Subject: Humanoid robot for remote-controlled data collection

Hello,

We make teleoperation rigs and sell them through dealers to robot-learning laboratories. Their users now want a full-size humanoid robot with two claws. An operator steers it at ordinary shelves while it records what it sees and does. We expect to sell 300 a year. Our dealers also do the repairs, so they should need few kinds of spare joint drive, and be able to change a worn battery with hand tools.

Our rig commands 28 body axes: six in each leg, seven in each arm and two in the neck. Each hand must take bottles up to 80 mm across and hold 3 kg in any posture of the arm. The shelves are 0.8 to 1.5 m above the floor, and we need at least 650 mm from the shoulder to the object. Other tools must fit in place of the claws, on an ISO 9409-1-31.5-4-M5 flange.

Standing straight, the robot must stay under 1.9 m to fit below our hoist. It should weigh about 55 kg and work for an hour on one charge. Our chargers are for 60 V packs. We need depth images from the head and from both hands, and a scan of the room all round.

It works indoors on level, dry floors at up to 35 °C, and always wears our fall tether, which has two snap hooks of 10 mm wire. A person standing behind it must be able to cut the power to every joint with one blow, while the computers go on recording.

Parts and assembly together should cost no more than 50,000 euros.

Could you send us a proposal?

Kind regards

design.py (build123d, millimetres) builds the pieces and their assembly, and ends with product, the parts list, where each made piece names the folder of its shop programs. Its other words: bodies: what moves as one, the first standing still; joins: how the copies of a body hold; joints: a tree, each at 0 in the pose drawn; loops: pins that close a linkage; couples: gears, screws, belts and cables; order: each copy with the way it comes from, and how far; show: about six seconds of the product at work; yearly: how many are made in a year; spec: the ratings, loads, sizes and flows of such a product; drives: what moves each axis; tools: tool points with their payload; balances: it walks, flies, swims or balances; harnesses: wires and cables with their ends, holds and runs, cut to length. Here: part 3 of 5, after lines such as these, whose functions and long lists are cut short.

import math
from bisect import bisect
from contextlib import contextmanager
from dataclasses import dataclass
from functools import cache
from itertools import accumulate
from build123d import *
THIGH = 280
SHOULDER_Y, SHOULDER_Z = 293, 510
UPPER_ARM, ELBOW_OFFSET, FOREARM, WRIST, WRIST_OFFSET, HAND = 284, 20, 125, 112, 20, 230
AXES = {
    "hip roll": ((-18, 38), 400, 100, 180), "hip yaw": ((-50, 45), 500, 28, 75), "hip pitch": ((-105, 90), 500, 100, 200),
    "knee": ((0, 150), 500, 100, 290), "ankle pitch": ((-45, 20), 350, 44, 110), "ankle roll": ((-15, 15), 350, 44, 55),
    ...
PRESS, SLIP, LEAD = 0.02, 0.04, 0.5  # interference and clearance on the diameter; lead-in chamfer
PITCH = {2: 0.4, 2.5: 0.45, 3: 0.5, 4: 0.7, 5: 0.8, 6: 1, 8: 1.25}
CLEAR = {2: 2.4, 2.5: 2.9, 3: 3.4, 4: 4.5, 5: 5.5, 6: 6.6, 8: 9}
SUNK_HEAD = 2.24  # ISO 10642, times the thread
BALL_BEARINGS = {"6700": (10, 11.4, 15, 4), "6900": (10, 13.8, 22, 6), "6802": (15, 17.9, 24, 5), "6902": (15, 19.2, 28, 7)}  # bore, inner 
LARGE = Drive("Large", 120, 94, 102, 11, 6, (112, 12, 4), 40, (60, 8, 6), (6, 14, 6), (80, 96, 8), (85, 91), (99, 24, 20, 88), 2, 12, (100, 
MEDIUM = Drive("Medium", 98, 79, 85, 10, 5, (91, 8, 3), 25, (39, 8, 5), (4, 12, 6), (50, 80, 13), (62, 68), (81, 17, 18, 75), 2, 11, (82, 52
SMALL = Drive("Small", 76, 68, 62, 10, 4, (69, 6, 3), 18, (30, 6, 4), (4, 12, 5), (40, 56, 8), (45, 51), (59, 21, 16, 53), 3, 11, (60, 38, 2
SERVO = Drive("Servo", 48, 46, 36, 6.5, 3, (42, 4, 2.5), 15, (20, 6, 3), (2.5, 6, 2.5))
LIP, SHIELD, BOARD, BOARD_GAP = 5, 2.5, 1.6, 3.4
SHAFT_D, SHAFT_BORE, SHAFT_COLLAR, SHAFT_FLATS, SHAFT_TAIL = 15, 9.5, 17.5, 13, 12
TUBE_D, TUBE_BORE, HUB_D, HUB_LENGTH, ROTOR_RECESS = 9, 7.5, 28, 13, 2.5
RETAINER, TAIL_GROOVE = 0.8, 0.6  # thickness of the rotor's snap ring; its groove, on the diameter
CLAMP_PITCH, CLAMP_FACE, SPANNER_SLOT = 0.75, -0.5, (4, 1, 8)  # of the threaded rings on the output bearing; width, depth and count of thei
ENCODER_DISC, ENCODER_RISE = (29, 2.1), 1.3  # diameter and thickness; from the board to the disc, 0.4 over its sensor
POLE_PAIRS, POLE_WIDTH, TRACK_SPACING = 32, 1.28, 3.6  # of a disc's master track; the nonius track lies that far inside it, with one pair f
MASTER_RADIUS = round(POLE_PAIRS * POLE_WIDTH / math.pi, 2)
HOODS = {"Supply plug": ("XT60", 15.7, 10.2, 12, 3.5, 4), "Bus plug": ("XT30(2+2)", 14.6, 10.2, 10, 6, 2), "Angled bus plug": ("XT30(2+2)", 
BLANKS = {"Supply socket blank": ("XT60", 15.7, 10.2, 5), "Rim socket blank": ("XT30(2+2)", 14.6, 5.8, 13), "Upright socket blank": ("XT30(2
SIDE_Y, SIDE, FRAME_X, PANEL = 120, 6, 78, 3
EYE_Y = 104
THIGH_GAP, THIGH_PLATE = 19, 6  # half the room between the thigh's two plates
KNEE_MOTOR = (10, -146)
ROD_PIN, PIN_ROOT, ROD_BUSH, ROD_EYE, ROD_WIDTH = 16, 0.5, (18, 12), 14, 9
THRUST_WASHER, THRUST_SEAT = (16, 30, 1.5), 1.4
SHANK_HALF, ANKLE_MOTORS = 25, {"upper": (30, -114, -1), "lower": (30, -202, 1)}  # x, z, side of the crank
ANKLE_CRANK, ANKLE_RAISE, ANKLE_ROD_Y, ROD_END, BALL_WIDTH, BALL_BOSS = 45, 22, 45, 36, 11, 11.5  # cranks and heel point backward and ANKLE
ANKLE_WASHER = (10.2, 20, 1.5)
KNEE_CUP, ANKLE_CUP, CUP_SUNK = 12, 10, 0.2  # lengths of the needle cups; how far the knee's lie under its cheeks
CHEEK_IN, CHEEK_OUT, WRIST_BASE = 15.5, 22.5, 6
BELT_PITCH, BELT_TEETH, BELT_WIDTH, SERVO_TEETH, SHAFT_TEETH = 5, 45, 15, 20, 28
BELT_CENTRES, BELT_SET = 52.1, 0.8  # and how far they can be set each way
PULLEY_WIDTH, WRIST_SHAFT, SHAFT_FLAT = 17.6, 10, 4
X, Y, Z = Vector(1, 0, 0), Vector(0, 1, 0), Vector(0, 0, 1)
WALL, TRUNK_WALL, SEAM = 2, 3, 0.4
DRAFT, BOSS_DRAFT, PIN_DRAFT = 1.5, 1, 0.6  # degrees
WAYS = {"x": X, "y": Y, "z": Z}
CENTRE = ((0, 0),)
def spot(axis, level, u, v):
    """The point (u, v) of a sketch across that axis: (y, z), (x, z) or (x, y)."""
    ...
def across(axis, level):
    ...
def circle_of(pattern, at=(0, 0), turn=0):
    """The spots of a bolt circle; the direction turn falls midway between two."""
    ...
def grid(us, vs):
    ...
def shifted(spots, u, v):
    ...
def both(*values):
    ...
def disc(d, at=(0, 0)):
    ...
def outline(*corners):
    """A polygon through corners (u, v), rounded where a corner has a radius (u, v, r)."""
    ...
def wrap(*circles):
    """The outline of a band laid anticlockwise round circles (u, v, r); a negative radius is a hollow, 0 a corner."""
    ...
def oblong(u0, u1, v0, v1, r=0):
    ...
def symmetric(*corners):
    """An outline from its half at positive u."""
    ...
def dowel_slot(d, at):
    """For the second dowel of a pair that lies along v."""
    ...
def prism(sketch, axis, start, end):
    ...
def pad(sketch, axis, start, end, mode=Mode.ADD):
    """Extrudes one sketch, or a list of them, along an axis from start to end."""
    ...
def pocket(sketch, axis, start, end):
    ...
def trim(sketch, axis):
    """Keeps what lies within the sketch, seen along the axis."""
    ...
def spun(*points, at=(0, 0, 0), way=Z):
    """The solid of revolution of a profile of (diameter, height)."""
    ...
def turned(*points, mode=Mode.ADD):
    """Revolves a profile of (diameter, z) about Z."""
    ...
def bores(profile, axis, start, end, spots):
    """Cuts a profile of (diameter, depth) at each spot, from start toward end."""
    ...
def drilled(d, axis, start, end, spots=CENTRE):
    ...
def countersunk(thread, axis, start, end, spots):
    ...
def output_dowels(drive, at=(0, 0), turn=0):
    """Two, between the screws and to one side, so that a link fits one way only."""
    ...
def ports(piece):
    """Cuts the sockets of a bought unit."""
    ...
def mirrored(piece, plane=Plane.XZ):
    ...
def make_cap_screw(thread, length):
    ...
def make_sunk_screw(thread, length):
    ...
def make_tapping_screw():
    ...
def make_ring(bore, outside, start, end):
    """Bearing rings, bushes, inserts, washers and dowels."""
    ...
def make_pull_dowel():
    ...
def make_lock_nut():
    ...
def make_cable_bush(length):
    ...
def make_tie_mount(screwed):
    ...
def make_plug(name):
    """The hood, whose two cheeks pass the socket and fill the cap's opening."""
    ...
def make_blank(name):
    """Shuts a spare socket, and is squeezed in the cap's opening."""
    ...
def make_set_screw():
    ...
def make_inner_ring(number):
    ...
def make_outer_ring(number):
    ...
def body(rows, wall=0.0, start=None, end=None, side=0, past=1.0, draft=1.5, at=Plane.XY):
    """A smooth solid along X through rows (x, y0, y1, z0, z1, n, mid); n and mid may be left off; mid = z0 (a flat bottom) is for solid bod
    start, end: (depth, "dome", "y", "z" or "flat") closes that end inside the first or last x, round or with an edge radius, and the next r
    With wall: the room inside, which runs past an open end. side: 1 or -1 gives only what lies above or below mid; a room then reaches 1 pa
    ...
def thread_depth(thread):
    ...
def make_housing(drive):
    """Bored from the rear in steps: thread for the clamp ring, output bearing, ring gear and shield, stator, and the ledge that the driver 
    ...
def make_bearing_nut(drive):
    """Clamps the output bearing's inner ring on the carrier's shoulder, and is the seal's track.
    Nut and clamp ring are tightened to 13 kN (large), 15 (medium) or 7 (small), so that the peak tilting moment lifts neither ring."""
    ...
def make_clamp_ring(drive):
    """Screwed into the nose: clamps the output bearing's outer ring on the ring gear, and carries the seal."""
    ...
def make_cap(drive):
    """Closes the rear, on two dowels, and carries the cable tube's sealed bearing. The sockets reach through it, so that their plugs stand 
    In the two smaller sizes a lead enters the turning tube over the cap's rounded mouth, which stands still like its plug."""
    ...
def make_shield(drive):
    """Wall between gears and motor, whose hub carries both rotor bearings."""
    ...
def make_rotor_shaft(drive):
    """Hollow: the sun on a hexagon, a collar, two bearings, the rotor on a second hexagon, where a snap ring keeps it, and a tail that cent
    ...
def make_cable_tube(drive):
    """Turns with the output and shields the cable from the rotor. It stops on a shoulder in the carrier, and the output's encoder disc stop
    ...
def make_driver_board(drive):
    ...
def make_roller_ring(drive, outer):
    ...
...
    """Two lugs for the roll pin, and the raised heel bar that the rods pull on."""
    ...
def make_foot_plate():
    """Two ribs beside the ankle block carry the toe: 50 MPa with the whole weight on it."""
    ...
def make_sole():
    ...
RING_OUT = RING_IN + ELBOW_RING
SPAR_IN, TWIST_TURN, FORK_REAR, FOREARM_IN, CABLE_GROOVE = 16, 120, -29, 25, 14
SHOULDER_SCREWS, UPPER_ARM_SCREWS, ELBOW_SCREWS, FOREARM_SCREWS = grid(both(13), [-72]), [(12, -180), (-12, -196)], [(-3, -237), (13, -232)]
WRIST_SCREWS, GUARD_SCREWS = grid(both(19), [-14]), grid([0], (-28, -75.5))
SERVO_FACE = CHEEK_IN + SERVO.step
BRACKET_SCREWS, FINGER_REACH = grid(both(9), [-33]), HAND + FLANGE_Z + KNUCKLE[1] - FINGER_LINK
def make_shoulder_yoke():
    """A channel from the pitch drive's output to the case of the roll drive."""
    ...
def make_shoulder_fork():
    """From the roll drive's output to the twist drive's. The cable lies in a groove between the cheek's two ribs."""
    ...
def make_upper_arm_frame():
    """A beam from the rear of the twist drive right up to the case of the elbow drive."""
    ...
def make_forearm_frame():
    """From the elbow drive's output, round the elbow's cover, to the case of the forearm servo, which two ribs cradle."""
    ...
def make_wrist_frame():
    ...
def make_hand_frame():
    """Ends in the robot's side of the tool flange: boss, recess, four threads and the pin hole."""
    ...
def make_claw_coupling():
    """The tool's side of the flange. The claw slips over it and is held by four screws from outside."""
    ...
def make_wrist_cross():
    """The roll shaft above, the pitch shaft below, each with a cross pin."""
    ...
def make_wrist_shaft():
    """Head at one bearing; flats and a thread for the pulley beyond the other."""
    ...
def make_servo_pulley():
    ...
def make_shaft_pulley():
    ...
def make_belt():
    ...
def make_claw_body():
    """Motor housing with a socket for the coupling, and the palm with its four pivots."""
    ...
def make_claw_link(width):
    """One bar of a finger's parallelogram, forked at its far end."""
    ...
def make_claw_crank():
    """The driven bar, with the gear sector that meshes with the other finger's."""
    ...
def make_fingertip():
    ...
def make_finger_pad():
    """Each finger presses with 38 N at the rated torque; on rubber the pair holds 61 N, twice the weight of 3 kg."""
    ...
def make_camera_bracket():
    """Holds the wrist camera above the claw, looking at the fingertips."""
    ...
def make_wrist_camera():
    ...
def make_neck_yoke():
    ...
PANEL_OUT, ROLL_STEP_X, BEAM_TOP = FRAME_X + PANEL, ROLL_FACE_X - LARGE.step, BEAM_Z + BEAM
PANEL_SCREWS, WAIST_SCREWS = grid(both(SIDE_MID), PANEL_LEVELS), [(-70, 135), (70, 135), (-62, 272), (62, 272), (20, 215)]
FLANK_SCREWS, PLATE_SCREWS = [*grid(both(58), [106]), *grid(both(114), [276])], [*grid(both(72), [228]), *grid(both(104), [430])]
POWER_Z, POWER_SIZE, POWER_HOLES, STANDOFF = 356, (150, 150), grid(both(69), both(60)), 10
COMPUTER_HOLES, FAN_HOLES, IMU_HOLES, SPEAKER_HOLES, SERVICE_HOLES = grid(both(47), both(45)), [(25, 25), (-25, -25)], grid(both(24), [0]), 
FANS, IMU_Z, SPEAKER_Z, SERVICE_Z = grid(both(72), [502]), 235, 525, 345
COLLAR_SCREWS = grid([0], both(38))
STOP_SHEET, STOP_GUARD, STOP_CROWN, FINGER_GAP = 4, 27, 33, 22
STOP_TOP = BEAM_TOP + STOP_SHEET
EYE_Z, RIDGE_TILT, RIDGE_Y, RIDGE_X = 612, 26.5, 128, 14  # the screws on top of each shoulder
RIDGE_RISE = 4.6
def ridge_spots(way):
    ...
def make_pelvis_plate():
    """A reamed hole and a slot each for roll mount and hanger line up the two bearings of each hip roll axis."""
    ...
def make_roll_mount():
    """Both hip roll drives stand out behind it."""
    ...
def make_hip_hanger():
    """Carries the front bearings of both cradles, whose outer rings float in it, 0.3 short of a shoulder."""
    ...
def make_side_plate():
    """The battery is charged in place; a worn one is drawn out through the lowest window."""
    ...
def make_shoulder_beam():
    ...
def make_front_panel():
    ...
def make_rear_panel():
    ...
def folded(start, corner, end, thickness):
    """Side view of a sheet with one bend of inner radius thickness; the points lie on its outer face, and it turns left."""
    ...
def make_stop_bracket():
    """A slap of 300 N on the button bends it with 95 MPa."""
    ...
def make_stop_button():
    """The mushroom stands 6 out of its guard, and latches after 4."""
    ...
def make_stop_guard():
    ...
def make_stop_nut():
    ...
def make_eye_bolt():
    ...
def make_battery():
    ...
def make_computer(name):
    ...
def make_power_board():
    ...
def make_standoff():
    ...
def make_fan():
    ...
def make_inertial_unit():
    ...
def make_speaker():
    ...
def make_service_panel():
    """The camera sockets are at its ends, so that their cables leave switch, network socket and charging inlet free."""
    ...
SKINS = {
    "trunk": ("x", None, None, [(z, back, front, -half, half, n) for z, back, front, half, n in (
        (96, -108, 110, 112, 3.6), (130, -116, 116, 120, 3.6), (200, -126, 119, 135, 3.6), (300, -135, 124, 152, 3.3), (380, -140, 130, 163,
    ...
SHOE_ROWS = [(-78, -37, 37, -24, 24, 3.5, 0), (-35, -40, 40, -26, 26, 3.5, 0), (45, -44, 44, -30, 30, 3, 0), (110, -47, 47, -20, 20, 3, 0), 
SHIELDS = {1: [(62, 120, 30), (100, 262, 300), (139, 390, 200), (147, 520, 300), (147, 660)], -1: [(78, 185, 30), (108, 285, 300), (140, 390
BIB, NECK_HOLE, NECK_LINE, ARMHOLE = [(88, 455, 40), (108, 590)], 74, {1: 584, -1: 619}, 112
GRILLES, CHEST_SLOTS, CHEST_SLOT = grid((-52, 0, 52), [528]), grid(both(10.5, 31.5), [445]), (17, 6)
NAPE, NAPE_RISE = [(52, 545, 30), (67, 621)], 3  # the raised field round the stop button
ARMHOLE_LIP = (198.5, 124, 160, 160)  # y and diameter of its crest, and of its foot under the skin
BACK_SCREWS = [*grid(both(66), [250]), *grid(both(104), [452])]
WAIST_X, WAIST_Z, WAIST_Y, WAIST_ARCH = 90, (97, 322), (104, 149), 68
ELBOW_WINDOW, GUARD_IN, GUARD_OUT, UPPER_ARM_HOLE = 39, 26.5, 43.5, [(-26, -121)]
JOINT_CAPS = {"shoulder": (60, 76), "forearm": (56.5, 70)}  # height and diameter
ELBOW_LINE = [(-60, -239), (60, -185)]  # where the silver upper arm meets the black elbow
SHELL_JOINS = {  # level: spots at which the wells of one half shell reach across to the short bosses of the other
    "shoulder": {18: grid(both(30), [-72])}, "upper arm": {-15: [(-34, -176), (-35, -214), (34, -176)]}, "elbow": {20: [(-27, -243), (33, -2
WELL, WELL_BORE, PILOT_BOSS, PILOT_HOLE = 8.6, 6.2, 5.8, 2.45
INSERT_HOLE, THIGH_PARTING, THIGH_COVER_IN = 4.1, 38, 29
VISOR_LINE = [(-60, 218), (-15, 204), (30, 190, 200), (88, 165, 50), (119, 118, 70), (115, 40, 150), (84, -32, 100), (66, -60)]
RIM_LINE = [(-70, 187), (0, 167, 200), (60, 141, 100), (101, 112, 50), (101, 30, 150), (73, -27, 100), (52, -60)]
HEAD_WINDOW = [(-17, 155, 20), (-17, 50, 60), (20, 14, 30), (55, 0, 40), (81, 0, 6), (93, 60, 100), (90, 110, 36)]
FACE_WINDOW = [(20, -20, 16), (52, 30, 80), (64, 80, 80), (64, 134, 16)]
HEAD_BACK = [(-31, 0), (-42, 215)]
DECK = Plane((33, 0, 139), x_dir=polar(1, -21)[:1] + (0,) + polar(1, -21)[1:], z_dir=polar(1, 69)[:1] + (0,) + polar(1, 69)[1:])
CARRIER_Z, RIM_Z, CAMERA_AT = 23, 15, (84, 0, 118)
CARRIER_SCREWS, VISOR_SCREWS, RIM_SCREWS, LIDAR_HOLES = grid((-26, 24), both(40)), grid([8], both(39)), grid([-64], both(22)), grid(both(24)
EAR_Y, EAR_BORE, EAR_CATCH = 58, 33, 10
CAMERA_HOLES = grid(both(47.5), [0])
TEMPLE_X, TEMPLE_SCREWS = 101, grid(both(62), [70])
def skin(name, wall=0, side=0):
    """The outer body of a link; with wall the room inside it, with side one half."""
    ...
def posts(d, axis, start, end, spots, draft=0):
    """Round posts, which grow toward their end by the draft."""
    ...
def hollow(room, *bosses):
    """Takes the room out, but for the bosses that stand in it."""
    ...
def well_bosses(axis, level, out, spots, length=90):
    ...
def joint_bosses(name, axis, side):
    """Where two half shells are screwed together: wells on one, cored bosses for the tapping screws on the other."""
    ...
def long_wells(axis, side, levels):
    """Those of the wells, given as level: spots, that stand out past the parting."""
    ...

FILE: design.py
def wells(axis, level, out, spots, depth=90):
    """Recesses for screws that clamp a floor of one wall onto that level."""
    mouth = WELL_BORE + 2 * (depth - WALL) * math.tan(math.radians(BOSS_DRAFT))
    bores([(CLEAR[3], 0), (CLEAR[3], WALL), (WELL_BORE, WALL), (mouth, depth)], axis, level, level + out, spots)


def pillow(sketch, axis, start, end, radius):
    """A pan's body: the sketch lies at its far end, whose edges are rounded, and its sides spread by the draft toward start."""
    top, way = across(axis, end) * sketch, WAYS[axis] * (start - end)
    solid = Solid.extrude(top, way)
    solid = solid.draft([face for face in solid.faces() if abs(face.normal_at().dot(way)) < 1e-6], Plane(top.center(), z_dir=-way), DRAFT)
    return solid.fillet(radius, solid.faces().sort_by(Axis((0, 0, 0), way))[0].edges())


def arch(half, v0, v1, r=0):
    """An opening in two half shells, widest where they part."""
    spread = half * math.tan(math.radians(2 * DRAFT))
    return outline((-half, v0, r), (0, v0 - spread), (half, v0, r), (half, v1, r), (0, v1 + spread), (-half, v1, r))


def joint_cap(name, side, wall=0):
    """The flat disc over a joint; with wall, the room under it."""
    top, d = JOINT_CAPS[name]
    profile = [(0, top - 20), (d + 5 - 3 * wall, top - 20), (d + 1 - 2 * wall, top - wall)] if wall else [(0, top - 14), (d + 6, top - 14), (d + 3, top - 1.5), (d, top)]
    return spun(*profile, (0, top - wall), way=WAYS[SKINS[name][0]] * side)


def shoulder_notches():
    """For the yoke, as the arm is raised and lowered."""
    return [prism(arch(36, -20, 120, 10), "y", 5, 120), prism(arch(36, -61, 120, 10), "y", -120, 5)]


def make_shoulder_shell(side):
    with BuildPart() as shell:
        add([skin("shoulder", 0, side), joint_cap("shoulder", side)])
        hollow(skin("shoulder", WALL, side), *joint_bosses("shoulder", "x", side), *well_bosses("x", FORK_REAR, -1, SHOULDER_SCREWS * (side < 0)))
        add([joint_cap("shoulder", side, WALL), *shoulder_notches()], mode=Mode.SUBTRACT)
        long_wells("x", side, SHELL_JOINS["shoulder"])
        if side < 0:
            wells("x", FORK_REAR, -1, SHOULDER_SCREWS)
    return shell.part


def above_elbow(gap):
    return outline(*[(x, z + gap) for x, z in ELBOW_LINE], (60, -90), (-60, -90))


def upper_arm_notches():
    """The window on the twist drive, and the round hole above it."""
    return [prism(outline((-29, -169, 5), (0, -170.5), (14, -169.8, 5), (14, -128.2, 5), (0, -127.5), (-29, -129, 5)), "x", -120, -25), *posts(WELL_BORE, "y", 45, 20, UPPER_ARM_HOLE, BOSS_DRAFT)]


@cache
def upper_arm_half(side):
    """One side of upper arm and elbow, before the seam parts them."""
    wells_on_frame = well_bosses("y", RING_OUT, 1, ELBOW_SCREWS) if side > 0 else well_bosses("y", SPAR_IN, -1, UPPER_ARM_SCREWS)
    with BuildPart() as half:
        add(skin("upper arm", 0, side))
        hollow(skin("upper arm", WALL, side), *joint_bosses("upper arm", "y", side), *joint_bosses("elbow", "y", side), *wells_on_frame)
    return half.part


def make_upper_arm_shell(side):
    with BuildPart() as shell:
        add(upper_arm_half(side))
        trim(above_elbow(SEAM / 2), "y")
        add(upper_arm_notches(), mode=Mode.SUBTRACT)
        long_wells("y", side, SHELL_JOINS["upper arm"] | {SPAR_IN: UPPER_ARM_SCREWS})
    return shell.part


def elbow_opening(side):
    return posts(SMALL.d + 1.5, "y", side * 80, -side, [(ELBOW_OFFSET, -UPPER_ARM)], PIN_DRAFT)


def make_elbow_shell(side):
    with BuildPart() as shell:
        add(upper_arm_half(side))
        pocket(above_elbow(-SEAM / 2), "y", -60, 60)
        add(elbow_opening(side), mode=Mode.SUBTRACT)
        long_wells("y", side, SHELL_JOINS["elbow"])
        if side > 0:
            wells("y", RING_OUT, 1, ELBOW_SCREWS)
        else:
            pocket(oblong(ELBOW_OFFSET - 11.5, ELBOW_OFFSET + 11.5, -UPPER_ARM, 52 - UPPER_ARM, 2), "y", -60, -25)  # for the drive's plug
    return shell.part


def forearm_notches():
    """For the upper arm, from stretched to folded."""
    folded_arm = Rot(0, -AXES["elbow"][0][0], 0) * spun((0, 36), (80, 36), (99, 56), (99, 260), (0, 260), at=(-ELBOW_OFFSET, 0, 0))
    return [folded_arm, *[prism(arch(ELBOW_WINDOW, low, 120, r), "x", start, end) for low, r, start, end in ((-24, 28, -120, -20), (10, 0, -21, 0), (-62, 14, -6, 120))]]


def make_forearm_shell(side):
    with BuildPart() as shell:
        add([skin("forearm", 0, side), joint_cap("forearm", side)])
        hollow(skin("forearm", WALL, side), *joint_bosses("forearm", "y", side), *well_bosses("y", FOREARM_IN, -1, FOREARM_SCREWS * (side < 0)))
        add([joint_cap("forearm", side, WALL), *forearm_notches()], mode=Mode.SUBTRACT)
        long_wells("y", side, SHELL_JOINS["forearm"] | {FOREARM_IN: FOREARM_SCREWS})
    return shell.part


def wrist_guard(wall, start):
    return pillow(wrap((0, BELT_CENTRES - WRIST, 24 - wall), (0, -WRIST, 29 - wall)), "x", start, GUARD_OUT - wall, 7 - wall)


def wrist_notches():
    return [prism(arch(GUARD_IN, -200, -72, 14), "y", -120, 120)]


def make_wrist_shell():
    """Half of the lower forearm, with the long guard over the wrist's side."""
    with BuildPart() as shell:
        add([skin("wrist", 0, 1), wrist_guard(0, GUARD_IN - 3)])
        hollow(skin("wrist", WALL, 1), *well_bosses("x", CHEEK_OUT, 1, WRIST_SCREWS))
        add([wrist_guard(WALL, GUARD_IN - 10), *wrist_notches()], mode=Mode.SUBTRACT)
        wells("x", CHEEK_OUT, 1, WRIST_SCREWS)
        drilled(5, "x", GUARD_OUT, GUARD_OUT - 2 * WALL, [(0, -WRIST - 21)])  # shows the belt on its pulley
    return shell.part


def pitch_pan(wall):
    return pillow(wrap((0, 0, 27 - wall), (0, -62, 21.8 - wall)), "y", CHEEK_OUT - wall, GUARD_OUT - wall, 5 - wall)


def pitch_notches():
    return [prism(outline((20, 90), (33, 90), (33, -26, 20), (20, -50)), "x", -90, 90)]


def make_pitch_guard():
    """Clears belt and pulleys by 1.5, and stands on two screws."""
    with BuildPart() as cover:
        add(pitch_pan(0))
        add([pitch_pan(WALL), *pitch_notches()], mode=Mode.SUBTRACT)
        add(well_bosses("y", CHEEK_OUT, 1, GUARD_SCREWS, GUARD_OUT - 1.5 - CHEEK_OUT))
        wells("y", CHEEK_OUT, 1, GUARD_SCREWS)
    return cover.part


def thigh_front(wall):
    profile, lean = wrap((0, 0, 65 - wall), (18, -THIGH + 24, 68 - wall), (-37, -160, 118 - wall), (68, -58, -22 - wall)), Plane((THIGH_PARTING, 0, 0), z_dir=X)
    solid = prism(profile, "y", wall - THIGH_COVER_IN, 42.5 - wall)
    solid = solid.draft(solid.faces().filter_by(Axis.Y), lean, DRAFT)
    sides = solid.faces().sort_by(Axis.Y)
    return solid.fillet(5 - wall, sides[0].edges() + sides[-1].edges())

def thigh_notches():
    """For the hip, the knee and the two drives."""
    hip = outline((0, 120), (46, 120), (46, -30), (THIGH_PARTING - 1, -48), (0, -48))
    knee = outline((0, 32 - THIGH), (THIGH_PARTING - 3, 32 - THIGH), (56, 4 - THIGH), (120, 1 - THIGH), (120, -400), (0, -400))
    return [prism(hip, "y", -120, 120), prism(knee, "y", -120, 120), *posts(LARGE.d + 3, "y", 30, 120, [(0, 0), KNEE_MOTOR]), *posts(LARGE.d + 1, "y", -24, -120, CENTRE)]


def stay_ribs(spots):
    return [prism(outline((x - 5, -THIGH_OUT - 0.25), (x + 35, 0.15 - THIGH_OUT), (x + 35, -40), (x - 5, -40)), "z", z - 4, z + 4) for x, z in spots]


@cache
def thigh_shell():
    with BuildPart() as shell:
        add(thigh_front(0))
        hollow(thigh_front(WALL), *[boss for level, screws, _ in THIGH_COVERS.values() for boss in well_bosses("x", level, 1, screws)], *stay_ribs(THIGH_COVER_STAY))
    return shell.part


def make_thigh_cover(upper):
    """The grey front of the thigh, parted at its waist."""
    level, screws, stay = THIGH_COVERS[upper]
    with BuildPart() as cover:
        add(thigh_shell())
        trim(oblong(THIGH_PARTING, 110, *((THIGH_SEAM + SEAM, 80) if upper else (-400, THIGH_SEAM))), "y")
        add(thigh_notches(), mode=Mode.SUBTRACT)
        pocket(oblong(-40, -2, THIGH_SEAM - 2, THIGH_SEAM + 7, 2), "x", 30, 60)  # slot across the waist
        wells("x", level, 1, screws)
        if stay:
            countersunk(3, "y", -THIGH_COVER_IN, -THIGH_GAP, stay)
    return cover.part


def make_thigh_guard():
    """Fills the angle behind the thigh's two drives."""
    def pan(wall):
        return pillow(wrap((-20, 36, 12 - wall), (-63, -10, 12 - wall), (-40, -168, 12 - wall), (0, -168, 12 - wall)), "y", 42 - wall, 49 - wall, 4 - wall)

    with BuildPart() as guard:
        add(pan(0))
        hollow(pan(WALL))
        add(posts(WELL, "y", THIGH_OUT, 48, THIGH_GUARD_SCREWS))
        drilled(LARGE.d + 3, "y", 0, 60, [(0, 0), KNEE_MOTOR])
        wells("y", THIGH_OUT, 1, THIGH_GUARD_SCREWS)
    return guard.part


def shin_notches():
    """Round the ankle drives, and the blanks on their rim sockets."""
    motors = ANKLE_MOTORS.values()
    return posts(SMALL.d + 4.5, "y", -120, 120, [(x, z) for x, z, _ in motors]) + posts(23, "y", -120, 120, [(x, z - way * 35) for x, z, way in motors])


def make_shin_cover():
    with BuildPart() as cover:
        add(skin("shin", 0, 1))
        hollow(skin("shin", WALL, 1), *well_bosses("x", SHIN_X, 1, SHIN_SCREWS))
        add(shin_notches(), mode=Mode.SUBTRACT)
        wells("x", SHIN_X, 1, SHIN_SCREWS)
    return cover.part


def shoe_body(wall):
    return body(SHOE_ROWS, wall, (32, "dome"), (40, "dome"), 1, draft=DRAFT, at=Plane.XY.offset(FOOT_TOP))


def make_shoe():
    with BuildPart() as shoe:
        add(shoe_body(0))
        hollow(shoe_body(WALL), *well_bosses("z", FOOT_TOP, 1, SHOE_SCREWS))
        pocket(oblong(-51, 36, -29, 29, 8), "z", FOOT_TOP + 6, 10)
        wells("z", FOOT_TOP, 1, SHOE_SCREWS)
    return shoe.part


def shield(side, gap):
    return symmetric(*[(y + gap, z - gap, *r) for y, z, *r in SHIELDS[side]])


def honeycomb(at, rings, pitch):
    span = range(-rings, rings + 1)
    return [(at[0] + pitch * (i + j / 2), at[1] + pitch * j * math.sqrt(3) / 2) for i in span for j in span if abs(i + j) <= rings]


def moulded_wells(side, spots):
    """Bosses and recesses of the screws that draw a trunk shell onto a panel."""
    level = side * PANEL_OUT
    profile = [(0, -1), (CLEAR[3], -1), (CLEAR[3], WALL), (6.5, WALL), (9, 70), (0, 70)]
    return posts(10, "x", level, side * 150, spots, BOSS_DRAFT), [spun(*profile, at=spot("x", level, *s), way=X * side) for s in spots]


def trunk_features(side, plate):
    """The bosses inside a trunk shell, its openings, and its screw wells."""
    if not plate:
        bosses, holes = moulded_wells(side, FLANK_SCREWS)
        door = prism(oblong(-WAIST_X - 1, WAIST_X + 1, 0, WAIST_Z[1] + 1, WAIST_ARCH + 1), "y", -260, 260).cut(*posts(12, "x", side * 70, side * 100, FLANK_SCREWS))
        edge = SHIELDS[side][-1][0]
        draft = prism(outline((-side * 5, -edge - 1.3), (side * 110, -edge), (side * 110, edge), (-side * 5, edge + 1.3)), "z", 535, 650)
        return bosses, [prism(shield(side, SEAM / 2), "x", -side * 5, side * 160) + draft, prism(disc(ARMHOLE, (0, SHOULDER_Z)), "y", -260, 260), door], holes
    around = (oblong(-260, 260, 40, 650) - shield(side, -SEAM / 2)).faces()
    cuts = [*around, oblong(-NECK_HOLE, NECK_HOLE, NECK_LINE[side], 720, 26 if side > 0 else 6)]
    if side > 0:
        bosses = [post - hole for post, hole in zip(posts(8.5, "x", PANEL_OUT, 150, PLATE_SCREWS, PIN_DRAFT), posts(5, "x", PANEL_OUT, 150, PLATE_SCREWS, -0.5))]
        cuts, holes = cuts + [*[Pos(at) * oblong(*both(CHEST_SLOT[0] / -2, CHEST_SLOT[1] / -2), 2.5) for at in CHEST_SLOTS], *[disc(38, at) for at in GRILLES]], []
    else:
        bosses, holes = moulded_wells(side, BACK_SCREWS)
        cuts += [oblong(-37, 37, SERVICE_Z - 12, SERVICE_Z + 12, 5), oblong(-29, 29, 564, 700, 26), *[disc(6.5, at) for y in both(84) for at in honeycomb((y, 496), 3, 10)]]
    for at, way in ridge_spots(side):  # a pad that lies on the shoulder beam, and a flat for the screw
        ridge = Plane((side * 18, at.Y, at.Z), X, way).location * Rot(0, side, 0)
        bosses.append(ridge * prism(symmetric((4, 0), (14, 10)), "x", -side * 25, side * 70))
        holes.append(ridge * prism(symmetric((4, RIDGE_RISE - 0.15), (8, RIDGE_RISE + 4)), "x", -side * 25, side * 70))
    return bosses, [*[prism(c, "x", -side * 5, side * 160) for c in cuts], *posts(39, "z", EYE_Z - 20, EYE_Z + 30, grid([0], both(EYE_Y)))], holes


@cache
def trunk_body(side, wall=0):
    """The skin with the lips round the armholes and the raised nape; with wall, the room inside."""
    crest, crest_d, foot, foot_d = ARMHOLE_LIP
    half, inset = prism(oblong(-260, 260, 40, 650), "x", 0, side * 160), 2.2 * wall
    reliefs = [half & spun((0, foot), (foot_d - inset, foot), (crest_d - inset, crest - wall / 2), (0, crest + 15 - wall), at=(0, 0, SHOULDER_Z), way=Y * way) for way in (1, -1)]
    if side < 0:
        field = symmetric(*[(y - wall, z + wall, *r) for y, z, *r in NAPE])
        reliefs.append(Pos(-NAPE_RISE, 0, 0) * skin("trunk", wall, side) & prism(field, "x", -20, -160))
    return skin("trunk", wall, side).fuse(*reliefs)


@cache
def trunk_half(side):
    """The chest (side = 1) or the back (-1), before the seam parts plate from flank."""
    with BuildPart() as half:
        add(trunk_body(side))
        hollow(trunk_body(side, TRUNK_WALL), *trunk_features(side, True)[0], *trunk_features(side, False)[0])
    return half.part


def make_trunk_shell(side, plate):
    """The silver plate, or the black flank round it."""
    _, openings, holes = trunk_features(side, plate)
    rise, head = RIDGE_RISE, SUNK_HEAD * 3
    with BuildPart() as shell:
        add(trunk_half(side))
        add(openings + holes, mode=Mode.SUBTRACT)
        for at, way in ridge_spots(side) * plate:
            add(spun((0, -1), (CLEAR[3], -1), (CLEAR[3], rise - (head - CLEAR[3]) / 2), (head, rise), (0, rise), at=at, way=way), mode=Mode.SUBTRACT)
    return shell.part


def make_bib():
    """The raised panel under the chin, with the three speaker grilles."""
    chest = skin("trunk", 0, 1)
    with BuildPart() as bib:
        add(Pos(4, 0, 0) * chest)
        trim(symmetric(*BIB), "x")
        add(chest, mode=Mode.SUBTRACT)
        pocket([oblong(-NECK_HOLE, NECK_HOLE, NECK_LINE[1], 720, 26), *[disc(3.6, at) for middle in GRILLES for at in honeycomb(middle, 3, 5.6)]], "x", 0, 160)
    return bib.part


def waist_pan(wall):
    x, low, high = WAIST_X - 1 - wall, WAIST_Z[0] + 1 + wall, WAIST_Z[1] - 0.5 - wall
    return pillow(symmetric((x, low, 14 - wall), (x, high, WAIST_ARCH - 0.5 - wall)), "y", WAIST_Y[0] - wall, WAIST_Y[1] - wall, 8 - wall)


def waist_notches():
    """For the side plate and the edges of the panels."""
    top = SIDE_Y + SIDE + 2
    return [prism(symmetric((PANEL_OUT + 4, 90), (PANEL_OUT + 2, top)), "z", 0, 400), prism(outline((90, 238), (top, 240), (top, 400), (90, 400)), "x", -150, 150)]


def make_waist_cover():
    """The battery door on each side."""
    with BuildPart() as cover:
        add(waist_pan(0))
        add([waist_pan(WALL), *waist_notches()], mode=Mode.SUBTRACT)
        add(well_bosses("y", SIDE_Y + SIDE, 1, WAIST_SCREWS, WAIST_Y[1] - 1 - SIDE_Y - SIDE))
        wells("y", SIDE_Y + SIDE, 1, WAIST_SCREWS)
    return cover.part


def make_collar():
    """The dark well that the chin dips into."""
    floor = STOP_TOP

    def tub(wall):
        half, low = NECK_HOLE - 1 - wall, NECK_LINE[1] + 1 + wall
        steps = outline((100, low), (100, 660), (-70, 660), (-70, floor + wall), (37 + wall, floor + wall), (44 + wall, low))
        plan = outline((wall - 50, -half, 50), (82 + 4 * wall, -half, 30), (82 + 4 * wall, half, 30), (wall - 50, half, 50))
        return prism(steps, "y", -90, 90) & prism(plan, "z", 570, 670) & prism(oblong(-half - 0.5, half + 0.5, low - 0.5, 700, 28), "x", -80, 110)

    with BuildPart() as collar:
        add(tub(0))
        hollow(tub(WALL))
        trim(outline((90, 580), (90, 584), (62, 603, 60), (25, 622, 60), (-20, 628, 30), (-52, 644), (-52, 580)), "y")
        pocket([disc(SERVO.d + 3), oblong(-11, 11, 47, 67, 5), oblong(-11, 11, -67, -47, 5)], "z", floor, floor + WALL + 3)
        drilled(CLEAR[3], "z", floor, floor + WALL, COLLAR_SCREWS)
    return collar.part


# ================================================================ Head
def before(line, gap):
    """All that lies above and in front of a line on the head's side."""
    return outline(*[(x + gap, z + gap * (z > 100), *r) for x, z, *r in line], (170, -60), (170, 240), (line[0][0], 240))


def head_back():
    return outline(*HEAD_BACK, (-120, 215), (-120, 0))


def deck_posts(d, start, end, spots):
    return [DECK * post for post in posts(d, "z", start, end, spots)]


def temple_lugs(end, hole):
    """Where the rim is screwed to the frame, beside the face."""
    pad([oblong(*sorted((y - math.copysign(4, y), math.copysign(77, y))), z - 5, z + 5, 1) for y, z in TEMPLE_SCREWS], "x", TEMPLE_X, end)
    drilled(hole, "x", TEMPLE_X, end, TEMPLE_SCREWS)


@cache
def head_shell():
    """Visor and rim are both cut from this."""
    with BuildPart() as shell:
        add(skin("head"))
        hollow(skin("head", WALL), *deck_posts(7, CARRIER_Z + 27, 90, VISOR_SCREWS), *deck_posts(8, RIM_Z, 90, RIM_SCREWS))
    return shell.part


def make_visor():
    with BuildPart() as visor:
        add(head_shell())
        trim(before(VISOR_LINE, SEAM / 2), "y")
        pocket(symmetric(*FACE_WINDOW), "x", 50, 160)
        add(deck_posts(8, CARRIER_Z + 2, CARRIER_Z + 28, VISOR_SCREWS))
        add(deck_posts(INSERT_HOLE, CARRIER_Z, CARRIER_Z + 8, VISOR_SCREWS), mode=Mode.SUBTRACT)
    return visor.part


def make_head_rim():
    with BuildPart() as rim:
        add(head_shell())
        trim(before(RIM_LINE, SEAM / 2), "y")
        pocket([before(VISOR_LINE, -SEAM / 2), head_back()], "y", -100, 100)
        add(deck_posts(INSERT_HOLE, RIM_Z, RIM_Z + 6, RIM_SCREWS), mode=Mode.SUBTRACT)
        temple_lugs(TEMPLE_X + 3, CLEAR[3])
    return rim.part


def make_head_frame():
    """Two open sides on the neck hubs, joined by the deck that the lidar hangs through."""
    with BuildPart() as frame:
        add(skin("head"))
        hollow(skin("head", 7), DECK * prism(oblong(-120, 42, -100, 100), "z", 0, 3))
        pocket([before(RIM_LINE, -SEAM / 2), head_back(), outline(*HEAD_WINDOW), outline((-120, 5), (0, 5), (22, -16), (120, -22), (120, -70), (-120, -70))], "y", -100, 100)
        for way in (1, -1):
            add(spun((0, 42), (58, 42), (58, EAR_Y - 2), (54, EAR_Y), (0, EAR_Y), way=Y * way))
            drilled(50, "y", way * EAR_Y, way * 90)
        pad(disc(37), "y", SERVO_FACE, 42)
        add(deck_posts(8, 3, CARRIER_Z, CARRIER_SCREWS) + deck_posts(10, 3, RIM_Z, RIM_SCREWS))
        temple_lugs(TEMPLE_X - 8, INSERT_HOLE)
        for way, end in ((1, SERVO_FACE + 4), (-1, -42)):
            drilled(EAR_BORE, "y", way * EAR_Y, end)
            drilled(EAR_BORE + 2, "y", way * (EAR_Y - EAR_CATCH), way * (EAR_Y - EAR_CATCH - 3))
        drilled(CLEAR[3], "y", SERVO_FACE, 42, circle_of(SERVO.output))
        drilled(SERVO.dowel[0] + 0.1, "y", SERVO_FACE, 42, output_dowels(SERVO)[:1])
        pocket(dowel_slot(SERVO.dowel[0] + 0.1, output_dowels(SERVO)[1]), "y", SERVO_FACE, 42)
        add([*[DECK * prism(hole, "z", -1, 4) for hole in (oblong(-33.5, 33.5, -33.5, 33.5, 6), oblong(-90, -30, -10, 10))], *deck_posts(INSERT_HOLE, CARRIER_Z, CARRIER_Z - 6, CARRIER_SCREWS),
             *deck_posts(7, -1, 4, VISOR_SCREWS), *deck_posts(CLEAR[3], -1, RIM_Z, RIM_SCREWS), *deck_posts(WELL_BORE, -1, RIM_Z - WALL, RIM_SCREWS)], mode=Mode.SUBTRACT)
    return frame.part


def make_ear_cap():
    """Snaps in by four tongues, and is prised off to reach the head's screws."""
    skirt, barb, end = EAR_BORE - 0.3, EAR_BORE + 1, -EAR_CATCH - 2.8
    with BuildPart() as cap:
        turned((0, 2), (30, 2), (30, end), (skirt - 0.6, end), (barb, -EAR_CATCH - 0.5), (skirt, 0.15 - EAR_CATCH), (skirt, 0), (46, 0), (46, 3), (43, 4.5), (3, 4.5), (3, 3.8), (0, 3.8))
        pocket([Rot(0, 0, a) * oblong(3.5, 20, 3.5, 20) for a in (0, 90, 180, 270)], "z", end, 0)
    return cap.part


def carrier_corners():
    """Lower edge, bend and rear edge of the sensor carrier, on its outer face."""
    rear = DECK.from_local_coords((-36, 0, CARRIER_Z + 2))
    bend = rear + DECK.x_dir * ((CAMERA_AT[0] - rear.X) / DECK.x_dir.X)
    return (CAMERA_AT[0], CAMERA_AT[2] - 8), (bend.X, bend.Z), (rear.X, rear.Z)


def make_sensor_carrier():
    with BuildPart() as carrier:
        pad(folded(*carrier_corners(), 2), "y", -52, 52)
        add(deck_posts(CLEAR[3], CARRIER_Z - 1, CARRIER_Z + 3, CARRIER_SCREWS + VISOR_SCREWS + LIDAR_HOLES), mode=Mode.SUBTRACT)
        drilled(CLEAR[4], "x", CAMERA_AT[0], CAMERA_AT[0] - 2, shifted(CAMERA_HOLES, 0, CAMERA_AT[2]))
    return carrier.part


def make_lidar():
    with BuildPart() as lidar:
        pad(oblong(-32.5, 32.5, -32.5, 32.5, 7), "z", 0, 36)
        pocket([Rot(0, 0, a) * oblong(29, 34, v - 2, v + 2) for a in (0, 90, 180, 270) for v in range(-21, 22, 7)], "z", 4, 33)
        pad(disc(52), "z", 36, 39)
        drilled(3, "z", 0, 8, LIDAR_HOLES)
        ports("Lidar")
    return lidar.part


def make_lidar_dome():
    with BuildPart() as dome:
        turned((0, 39), (42, 39), (42, 61, 20), (0, 61))
    return dome.part


def make_head_camera():
    with BuildPart() as camera:
        pad(oblong(-62, 62, -14.5, 14.5, 14), "z", 0, 26)
        drilled(11, "z", 26, 25, grid((-47.5, -24, 0, 47.5), [0]))
        drilled(4, "z", 0, 8, CAMERA_HOLES)
        ports("Head camera")
    return camera.part


# ================================================================ List of pieces
BLACK, SILVER, GREY, DARK = "#1c1d20 paint", "#c9ccd1 paint", "#74777b paint", "#17181a plastic"
AL6, AL7, SHEET, STEEL = "aluminium 6061-T6", "aluminium 7075-T6", "aluminium 5052-H32", "alloy steel 42CrMo4"
ANODISED, COVER = "#1b1c1e anodised aluminium", "PC-ABS"
PIECES, MAKERS = {}, {}
REVERSIBLE = {"Hip bracket", "Hand frame", "Claw coupling", "Pitch guard", "Side plate", "Waist cover", "Claw body", "Camera bracket"}  # turned round for the right side


def made(name, material, finish, maker, *sizes, handed=False, **facts):
    PIECES[name] = {"folder": name.lower().replace(" ", "_"), "material": material, "finish": finish, **facts}
    MAKERS[name] = cache(lambda: maker(*sizes))
    if handed:
        made(f"{name} right", material, finish, lambda: mirrored(MAKERS[name]()))


def bought(name, article, maker, *sizes, **facts):
    PIECES[name] = {"bought": article, **facts}
    MAKERS[name] = lambda: maker(*sizes)


def threads(thread, start, end, spots=CENTRE, male=False, axis="z", pitch=None):
    return [{"male": male, "d": thread, "pitch": pitch or PITCH[thread], "from": list(spot(axis, start, *s)), "to": list(spot(axis, end, *s))} for s in spots]


# Grams of output bearing, of the reducer's steel ring, carrier and first sun, and of the motor; the motor's rated and peak N m
for drive, (rollers, annulus, stages, pinion, motor, rated, peak) in {LARGE: (110, 300, 711, 14, 850, 3.7, 11), MEDIUM: (270, 98, 352, 7, 440, 1.6, 4.8), SMALL: (60, 87, 206, 3, 190, 0.53, 1.5)}.items():
    size = drive.size
    made(f"{size} housing", AL6, ANODISED, make_housing, drive, threads=threads(drive.clamp, -1, -LIP, pitch=CLAMP_PITCH))
    made(f"{size} bearing nut", STEEL, "blackened steel", make_bearing_nut, drive, threads=threads(drive.bearing[0], -LIP, CLAMP_FACE, pitch=CLAMP_PITCH))
    made(f"{size} clamp ring", STEEL, "blackened steel", make_clamp_ring, drive, threads=threads(drive.clamp, -LIP, CLAMP_FACE, male=True, pitch=CLAMP_PITCH))
    made(f"{size} cap", AL6, ANODISED, make_cap, drive)
    made(f"{size} shield", AL6, "aluminium", make_shield, drive)
    made(f"{size} rotor shaft", STEEL, "steel", make_rotor_shaft, drive)
    made(f"{size} cable tube", AL7, "aluminium", make_cable_tube, drive)
    made(f"{size} driver board", "FR4", "green plastic", make_driver_board, drive)
    article = "crossed roller bearing {} x {} x {}".format(*drive.bearing)
    bought(f"{size} output bearing outer", article, make_roller_ring, drive, True, finish="steel", grams=rollers / 2)
    bought(f"{size} output bearing inner", article, make_roller_ring, drive, False, finish="steel", grams=rollers / 2)
    article = f"hollow planetary reducer set {drive.gear[0]} mm, {drive.stages} stages, {drive.ratio}:1"
    bought(f"{size} ring gear", article, make_ring_gear, drive, finish="steel", grams=annulus)
    bought(f"{size} carrier", article, make_carrier, drive, finish="steel", grams=stages,
           threads=threads(drive.output[2], 0, -thread_depth(drive.output[2]), circle_of(drive.output)) + threads(drive.bearing[0], 0, -LIP, male=True, pitch=CLAMP_PITCH))
    bought(f"{size} sun", article, make_sun, drive, finish="steel", grams=pinion)
    article = f"frameless motor {drive.motor[0]} mm with keyway, 60 V, {rated} N m rated, {peak} N m peak"
    bought(f"{size} stator", article, make_stator, drive, finish="copper", grams=0.74 * motor)
    bought(f"{size} rotor", article, make_rotor, drive, finish="steel", grams=0.26 * motor)
    bought(f"{size} seal", "lip seal {} x {} x 3".format(*drive.seal), make_seal, drive, finish="black rubber", material="rubber NBR")
made("Elbow driver board", "FR4", "green plastic", make_driver_board, SMALL, handed=True)
bought("Rotor snap ring", f"flat-wire snap ring for a {SHAFT_TAIL} mm shaft", make_snap_ring, SHAFT_TAIL, TAIL_GROOVE, finish="steel", material="spring steel", flexible=True)
# The two discs face the board from opposite sides; the field of their 1.28 poles dies out within its thickness.
for name, bore in (("Rotor", SHAFT_TAIL), ("Output", TUBE_D)):
    bought(f"{name} encoder disc", f"steel-backed magnetic nonius disc {bore} x {ENCODER_DISC[0]}, {POLE_PAIRS} pole pairs on a master track of radius {MASTER_RADIUS}, {POLE_PAIRS - 1} on a nonius track {TRACK_SPACING} inside it",
           make_ring, bore, ENCODER_DISC[0], -ENCODER_DISC[1], 0, finish=DARK, grams=5)
article = "hollow servo actuator 48 mm with driver and encoders, 60 V CAN, 8.4 N m rated, 14 N m peak"
bought("Servo case", article, make_servo_case, finish=ANODISED, grams=200,
       threads=threads(2.5, -SERVO.step, -SERVO.step - thread_depth(2.5), circle_of(SERVO.mount)) + threads(2.5, -SERVO.length, thread_depth(2.5) - SERVO.length, circle_of(SERVO.mount)))
bought("Servo output", article, make_servo_output, finish="steel", grams=30, threads=threads(3, 0, -thread_depth(3), circle_of(SERVO.output)))
for number in BALL_BEARINGS:
    article, facts = ("sealed ball bearing 6700-2RS, 10 x 15 x 4", dict(finish="steel", grams=1)) if number == "6700" else (f"BEARING {number}", {})
    bought(f"Bearing {number} inner", article, make_inner_ring, number, **facts)
    bought(f"Bearing {number} outer", article, make_outer_ring, number, **facts)
bought("Needle bearing 10", "needle bearing HK1010, 10 x 14 x 10", make_ring, 10 + SLIP, 14, 0, ANKLE_CUP, finish="steel", grams=4)
bought("Needle bearing 15", "needle bearing HK1512, 15 x 21 x 12", make_ring, 15 + PRESS, 21, 0, KNEE_CUP, finish="steel", grams=11)
bought("Rod bush", "PTFE-lined steel bush ISO 3547, 16 x 18 x 12", make_ring, ROD_PIN + PRESS, ROD_BUSH[0] + SLIP, 0, ROD_BUSH[1], finish="steel", grams=5)
bought("Thrust washer", "PTFE-lined steel thrust washer 16 x 30 x 1.5", make_ring, *THRUST_WASHER[:2], 0, THRUST_WASHER[2], finish="steel", grams=5)
bought("Ankle thrust washer", "PTFE-lined steel thrust washer 10 x 20 x 1.5", make_ring, *ANKLE_WASHER[:2], 0, ANKLE_WASHER[2], finish="steel", grams=2.5)
for d, length in ((2.5, 6), (3, 8), (4, 5), (4, 12), (5, 12), (6, 14)):
    bought(f"Dowel {d}x{length}", f"ISO2338 {d}x{length}", make_ring, 0, d, 0, length)
for d, length, grams in ((3, 16, 0.9), (10, 60, 37)):
    bought(f"Dowel {d}x{length}", f"hardened and ground dowel pin ISO 8734, {d} x {length}", make_ring, 0, d, 0, length, finish="steel", grams=grams)
bought("Dowel 10x20", "hardened and ground dowel pin with extractor thread ISO 8735, 10 x 20", make_pull_dowel, finish="steel", grams=10)
for name, length in (("Cable bush", 7), ("Long cable bush", 10)):
    bought(name, f"flanged nylon cable bush 10 x 12 x {length}", make_cable_bush, length, finish=DARK, material="PA6")
bought("Tapping screw", "TAPPING 2.9x9.5", make_tapping_screw, finish="blackened steel")
for name, (kind, *_, grams) in HOODS.items():
    bought(name, f"{kind} plug with {'angled' if 'Angled' in name else 'straight'} hood, black", make_plug, name, finish=DARK, material="PA6", grams=grams)
for name, (kind, *_) in BLANKS.items():
    bought(name, f"rubber blanking cap for an {kind} socket", make_blank, name, finish="black rubber", material="silicone", grams=0.6)
bought("Tie mount", "cable tie mount 12 x 12, for bonding", make_tie_mount, False, finish=DARK, material="PA6", grams=0.3)
bought("Screwed tie mount", "cable tie mount 19 x 12, for an M3 screw", make_tie_mount, True, finish=DARK, material="PA6", grams=0.6)
bought("Set screw", "ISO4026 M3x12", make_set_screw, finish="blackened steel")
bought("Insert", "INSERT M4x6", make_ring, 4, 5, -6, 0)
bought("Small insert", "INSERT M3x4", make_ring, 3, 4, -4, 0)

made("Pelvis plate", AL7, ANODISED, make_pelvis_plate)
made("Roll mount", AL7, ANODISED, make_roll_mount)
made("Hip hanger", AL7, ANODISED, make_hip_hanger)
made("Side plate", AL6, ANODISED, make_side_plate)
made("Shoulder beam", AL6, ANODISED, make_shoulder_beam)
made("Front panel", SHEET, ANODISED, make_front_panel)
made("Rear panel", SHEET, ANODISED, make_rear_panel)
made("Stop bracket", SHEET, ANODISED, make_stop_bracket)
made("Power board", "FR4", "green plastic", make_power_board)
bought("Standoff", "hexagon standoff M3 x 10, male and female", make_standoff, finish="brass", grams=2, threads=threads(3, 0, -5, male=True) + threads(3, STANDOFF, STANDOFF - 7))
bought("Battery", "lithium battery pack 60 V 6 Ah, 40 A, with protection board, charging port, thermistor and a 40 A fuse for 80 V DC", make_battery, finish=DARK, grams=3000)
bought("Motion computer", "mini computer 24 V 36 W with five CAN FD ports", make_computer, "Motion computer", finish=GREY, grams=550, threads=threads(3, 0, 8, COMPUTER_HOLES))
bought("Vision computer", "GPU computer 24 V 36 W", make_computer, "Vision computer", finish=GREY, grams=800, threads=threads(3, 0, 8, COMPUTER_HOLES))
bought("Fan", "fan 60 x 15, 12 V 2 W", make_fan, finish=DARK, grams=40)
bought("Inertial unit", "inertial measuring unit, USB 5 V", make_inertial_unit, finish="#b4351f paint", grams=40)
bought("Speaker", "USB speaker and microphone bar 5 V 3 W", make_speaker, finish=DARK, grams=130)
bought("Service panel", "service panel with power switch, charging inlet, USB and network sockets", make_service_panel, finish=DARK, grams=60)
article = "emergency stop button 22 mm, two normally closed contacts"
bought("Stop button", article, make_stop_button, finish="#c0281e plastic", grams=35, threads=threads(22, 0, -12, male=True, pitch=1))
bought("Stop nut", "panel nut M22 x 1", make_stop_nut, finish=DARK, grams=3, threads=threads(22, -STOP_SHEET, -STOP_SHEET - 5, pitch=1))
bought("Stop guard", "guard ring with two finger gaps for a 22 mm stop button", make_stop_guard, finish=DARK, grams=14)
bought("Eye bolt", "eye bolt DIN 580 M8", make_eye_bolt, finish="stainless steel", grams=50, threads=threads(8, 0, -13, male=True))

made("Hip cradle", AL7, ANODISED, make_hip_cradle)
made("Trunnion", STEEL, "blackened steel", make_trunnion)
made("Hip bracket", AL7, ANODISED, make_hip_bracket)
made("Thigh plate", AL7, ANODISED, make_thigh_plate, handed=True)
made("Thigh frame", AL7, ANODISED, make_thigh_frame, handed=True)
made("Knee crank", STEEL, "blackened steel", make_knee_crank)
made("Knee rod", AL7, ANODISED, make_knee_rod)
made("Rod pin", STEEL, "steel", make_rod_pin)
made("Knee pin", "bearing steel 100Cr6", "steel", make_knee_pin)
bought("Knee washer", "wide washer 6.4 x 20 x 1.6", make_ring, 6.4, 20, 0, 1.6, finish="blackened steel", grams=3.5)
made("Shank", AL7, ANODISED, make_shank, handed=True)
made("Ankle crank", AL7, ANODISED, make_ankle_crank)
made("Upper ankle rod", AL7, ANODISED, make_ankle_rod, "upper")
made("Lower ankle rod", AL7, ANODISED, make_ankle_rod, "lower")
bought("Rod end", "high-misalignment rod end M8 female, 8 bore, 20 degrees", make_rod_end, finish="steel", grams=30, threads=threads(8, -ROD_END, 16 - ROD_END))
bought("Rod end ball", "high-misalignment rod end M8 female, 8 bore, 20 degrees", make_rod_ball, finish="steel", grams=10)

bought("Lock nut", "ISO4035 M8", make_lock_nut, finish="blackened steel")
made("Ankle cross", STEEL, "blackened steel", make_ankle_cross)
made("Ankle block", AL7, ANODISED, make_ankle_block)
made("Foot plate", AL7, ANODISED, make_foot_plate)
made("Sole", "rubber NR", "black rubber", make_sole)

made("Shoulder yoke", AL7, ANODISED, make_shoulder_yoke)
made("Shoulder fork", AL7, ANODISED, make_shoulder_fork)
made("Upper arm frame", AL7, ANODISED, make_upper_arm_frame, handed=True)
made("Forearm frame", AL7, ANODISED, make_forearm_frame, handed=True)
made("Wrist frame", AL7, ANODISED, make_wrist_frame)
made("Wrist cross", AL7, ANODISED, make_wrist_cross)
made("Wrist shaft", STEEL, "steel", make_wrist_shaft)
made("Hand frame", AL7, ANODISED, make_hand_frame)
made("Claw coupling", AL7, ANODISED, make_claw_coupling)
bought("Servo pulley", f"toothed pulley {SERVO_TEETH}-5MGT in 7075, flange mount", make_servo_pulley, finish="aluminium", grams=26)
bought("Shaft pulley", f"toothed pulley {SHAFT_TEETH}-5MGT in 7075, bore {WRIST_SHAFT} with two flats", make_shaft_pulley, finish="aluminium", grams=32)
bought("Wrist belt", f"toothed belt GT3 {BELT_TEETH * BELT_PITCH}-5MGT-{BELT_WIDTH}", make_belt, finish="black rubber", material="rubber CR", grams=14)
article = "two-finger servo claw with motor, self-locking gearbox and driver, 60 V CAN, 4 N m rated, 6 N m peak"
bought("Claw body", article, make_claw_body, finish=ANODISED, grams=380, threads=threads(3, 16, 12.1, BRACKET_SCREWS, axis="y"))
bought("Claw crank", article, make_claw_crank, finish=ANODISED, grams=22)
bought("Claw link", article, make_claw_link, 7, finish=ANODISED, grams=15)
bought("Fingertip", article, make_fingertip, finish=DARK, grams=22)
made("Finger pad", "rubber NR", "black rubber", make_finger_pad)
made("Camera bracket", AL6, ANODISED, make_camera_bracket)
bought("Wrist camera", "short-range depth camera 42 x 42 x 23, USB 5 V, with magnetic breakaway coupling for its cable", make_wrist_camera, finish=ANODISED, grams=60, threads=threads(3, 0, 6, grid([0], both(10))))

made("Neck yoke", AL6, ANODISED, make_neck_yoke)
made("Sensor carrier", SHEET, ANODISED, make_sensor_carrier)
bought("Lidar", "360 degree lidar 65 x 65 x 60, 12 V 6.5 W", make_lidar, finish="aluminium", grams=235, threads=threads(3, 0, 8, LIDAR_HOLES))
bought("Lidar dome", "360 degree lidar 65 x 65 x 60, 12 V 6.5 W", make_lidar_dome, finish="#123c66 plastic", grams=30)
bought("Head camera", "stereo depth camera 124 x 29 x 26, USB 5 V", make_head_camera, finish=DARK, grams=135, threads=threads(4, 0, 8, CAMERA_HOLES))
made("Visor", "resin", "#33363f paint", make_visor)
made("Head rim", "resin", SILVER, make_head_rim)
made("Head frame", "resin", BLACK, make_head_frame)
made("Ear cap", "resin", BLACK, make_ear_cap)

made("Chest plate", COVER, SILVER, make_trunk_shell, 1, True)
made("Back plate", COVER, SILVER, make_trunk_shell, -1, True)
made("Front flank", COVER, DARK, make_trunk_shell, 1, False)
made("Rear flank", COVER, DARK, make_trunk_shell, -1, False)
made("Bib", "resin", SILVER, make_bib)
made("Collar", "resin", BLACK, make_collar)
made("Waist cover", COVER, DARK, make_waist_cover)
made("Front shoulder shell", COVER, SILVER, make_shoulder_shell, 1, handed=True)
made("Rear shoulder shell", COVER, SILVER, make_shoulder_shell, -1, handed=True)
for half, side in (("Outer", 1), ("Inner", -1)):
    made(f"{half} upper arm shell", COVER, SILVER, make_upper_arm_shell, side, handed=True)
    made(f"{half} elbow shell", COVER, DARK, make_elbow_shell, side, handed=True)
    made(f"{half} forearm shell", COVER, SILVER, make_forearm_shell, side, handed=True)
made("Wrist shell", COVER, SILVER, make_wrist_shell)
made("Pitch guard", COVER, SILVER, make_pitch_guard)
made("Upper thigh cover", COVER, GREY, make_thigh_cover, True, handed=True)
made("Lower thigh cover", COVER, GREY, make_thigh_cover, False, handed=True)
made("Thigh guard", "resin", BLACK, make_thigh_guard, handed=True)
made("Shin cover", COVER, GREY, make_shin_cover)
made("Shoe", COVER, DARK, make_shoe)


# ================================================================ Putting it together
# Glue is retaining compound in round metal seats, contact adhesive under the soles, and epoxy elsewhere. Every screw in metal gets medium thread locker.
PLACES, BODIES, FITTED, ORDER = {}, {}, {}, [[]]
JOINS, JOINTS, LOOPS, COUPLES, DRIVES, TOOLS, HARNESSES = [], [], [], [], [], [], []


def listed(vector):
    return [round(v, 9) for v in vector]


class Frame:
    """A frame on one body. On the right side (side = -1) it is the mirror image of the left one."""

    def __init__(self, body, place, side=1):
        self.body, self.place, self.side = body, place, side
        BODIES.setdefault(body, [])

    def sided(self, v):
        v = Vector(v)
        return Vector(v.X, v.Y * self.side, v.Z)

    def point(self, *at):
        return listed((self.place * Pos(self.sided(Vector(*at)))).position)

    def way(self, v):
        return listed((Vector(self.point(v)) - self.place.position).normalized())

    def at(self, origin=(0, 0, 0), z=Z, x=None):
        x = x or (X if abs(Vector(z).X) < 1e-6 else Y)
        return Frame(self.body, self.place * Plane(self.sided(origin), self.sided(x), self.sided(z)).location, self.side)

    def turned(self, axis, angle):
        return Frame(self.body, self.place * Location((0, 0, 0), self.sided(axis) * self.side, angle), self.side)

    def on(self, other):
        return Frame(other.body, self.place, self.side)

    def hinge(self, name, origin, axis, angle=0, travel=None, kind="hinge"):
        """Starts the next body, turned to the angle at which it is drawn."""
        JOINTS.append({"name": name, "type": kind, "on": self.body, "moves": name, "at": self.point(origin), "axis": self.way(axis * self.side)})
        if travel:
            JOINTS[-1]["range"] = [end - angle for end in travel]
        return Frame(name, self.at(origin).turned(axis, angle).place, self.side)

    def add(self, piece):
        """One more copy of the piece, here."""
        place = self.place
        if self.side < 0 and f"{piece} right" in PIECES:
            piece += " right"
        elif self.side < 0 and piece in REVERSIBLE:
            place = place * Rot(0, 0, 180)
        elif self.side < 0 and piece == "Shoulder yoke":
            place = place * Rot(180, 0, 0)
        PLACES.setdefault(piece, []).append(place)
        BODIES[self.body].append(f"{piece}-{len(PLACES[piece])}")
        return BODIES[self.body][-1]

    def step(self, copies, way, travel=40):
        ORDER[-1].append({"put": list(copies), **({"from": self.way(way), "travel": travel} if ORDER[-1] else {})})
        FITTED.update(dict.fromkeys(copies, (ORDER[-1], ORDER[-1][-1])))

    def then(self, way, travel):
        """The last step has a second move, further out."""
        step = ORDER[-1][-1]
        step["path"] = [listed(Vector(step.pop("from")) * step.pop("travel")), listed(Vector(self.way(way)) * travel)]

    def put(self, piece, way=Z, travel=40, **joins):
        """Adds a copy, fits it from that way, and lists its joins: press=other, glue=other."""
        copy = self.add(piece)
        self.step([copy], way, travel)
        for how, others in joins.items():
            JOINS.extend([copy, other, how] for other in ([others] if isinstance(others, str) else others))
        return copy

    def screws(self, thread, length, axis, level, out, spots=CENTRE, sunk=False):
        """Screws whose heads bear at that level and look along the axis (out = 1) or against it (-1)."""
        piece = f"{'Sunk' if sunk else 'Cap'} screw M{thread}x{length}"
        bought(piece, f"{'ISO10642' if sunk else 'ISO4762'} M{thread}x{length}", make_sunk_screw if sunk else make_cap_screw, thread, length, finish="blackened steel")
        return self.several(piece, axis, level, out, spots, length + 2)

    def sideways(self, travel=75):
        """The last screws face another link: they come in from the side, over the mouths of their wells."""
        ORDER[-1][-1]["travel"] = travel
        self.then(-X, 200)

    def several(self, piece, axis, level, out, spots, travel=12):
        copies = [self.at(spot(axis, level, *s), WAYS[axis] * out).add(piece) for s in spots]
        self.step(copies, WAYS[axis] * out, travel)
        return copies

    def dowels(self, d, length, axis, level, out, spots, piece):
        """Dowels pressed into that piece as far as level."""
        JOINS.extend([pin, piece, "press"] for pin in self.several(f"Dowel {d}x{length}", axis, level, out, spots))

    def tapping_screws(self, name, axis):
        """All that join a pair of half shells."""
        out = -math.copysign(1, min(SHELL_JOINS[name]))
        screws = [self.at(spot(axis, level + out * WALL, *s), WAYS[axis] * out).add("Tapping screw") for level, spots in SHELL_JOINS[name].items() for s in spots]
        self.step(screws, WAYS[axis] * out, 12)

    def inserts(self, axis, level, out, spots, piece):
        """Brass threads, bonded into a resin print."""
        JOINS.extend([insert, piece, "glue"] for insert in self.several("Small insert", axis, level, out, spots, 6))

    @contextmanager
    def group(self, name, way, travel):
        """What is put inside is built aside, and then fitted as one."""
        ORDER.append([])
        yield
        steps = ORDER.pop()
        first = not ORDER[-1]
        ORDER[-1] += [{"group": name, "steps": steps}, {"put": [f"@{name}"], **({} if first else {"from": self.way(way), "travel": travel})}]


def copies(piece):
    shape = MAKERS[piece]()
    return [place * shape for place in PLACES[piece]]


def screw_length(grip, thread):
    """The longest stock screw that goes no more than two diameters in."""
    return max(n for n in (6, 8, 10, 12, 14, 16, 18, 20, 22, 25, 30) if n <= grip + 2 * thread)


def ball_bearing(number, frame, inner, way, housing=None, travel=15):
    """The outer ring on frame's body, bonded into housing unless it floats; gives the inner ring, which is on inner's."""
    outside, inside = frame.add(f"Bearing {number} outer"), frame.on(inner).add(f"Bearing {number} inner")
    frame.step([outside, inside], way, travel)
    JOINS.extend([[outside, housing, "glue"]] * bool(housing))
    return inside
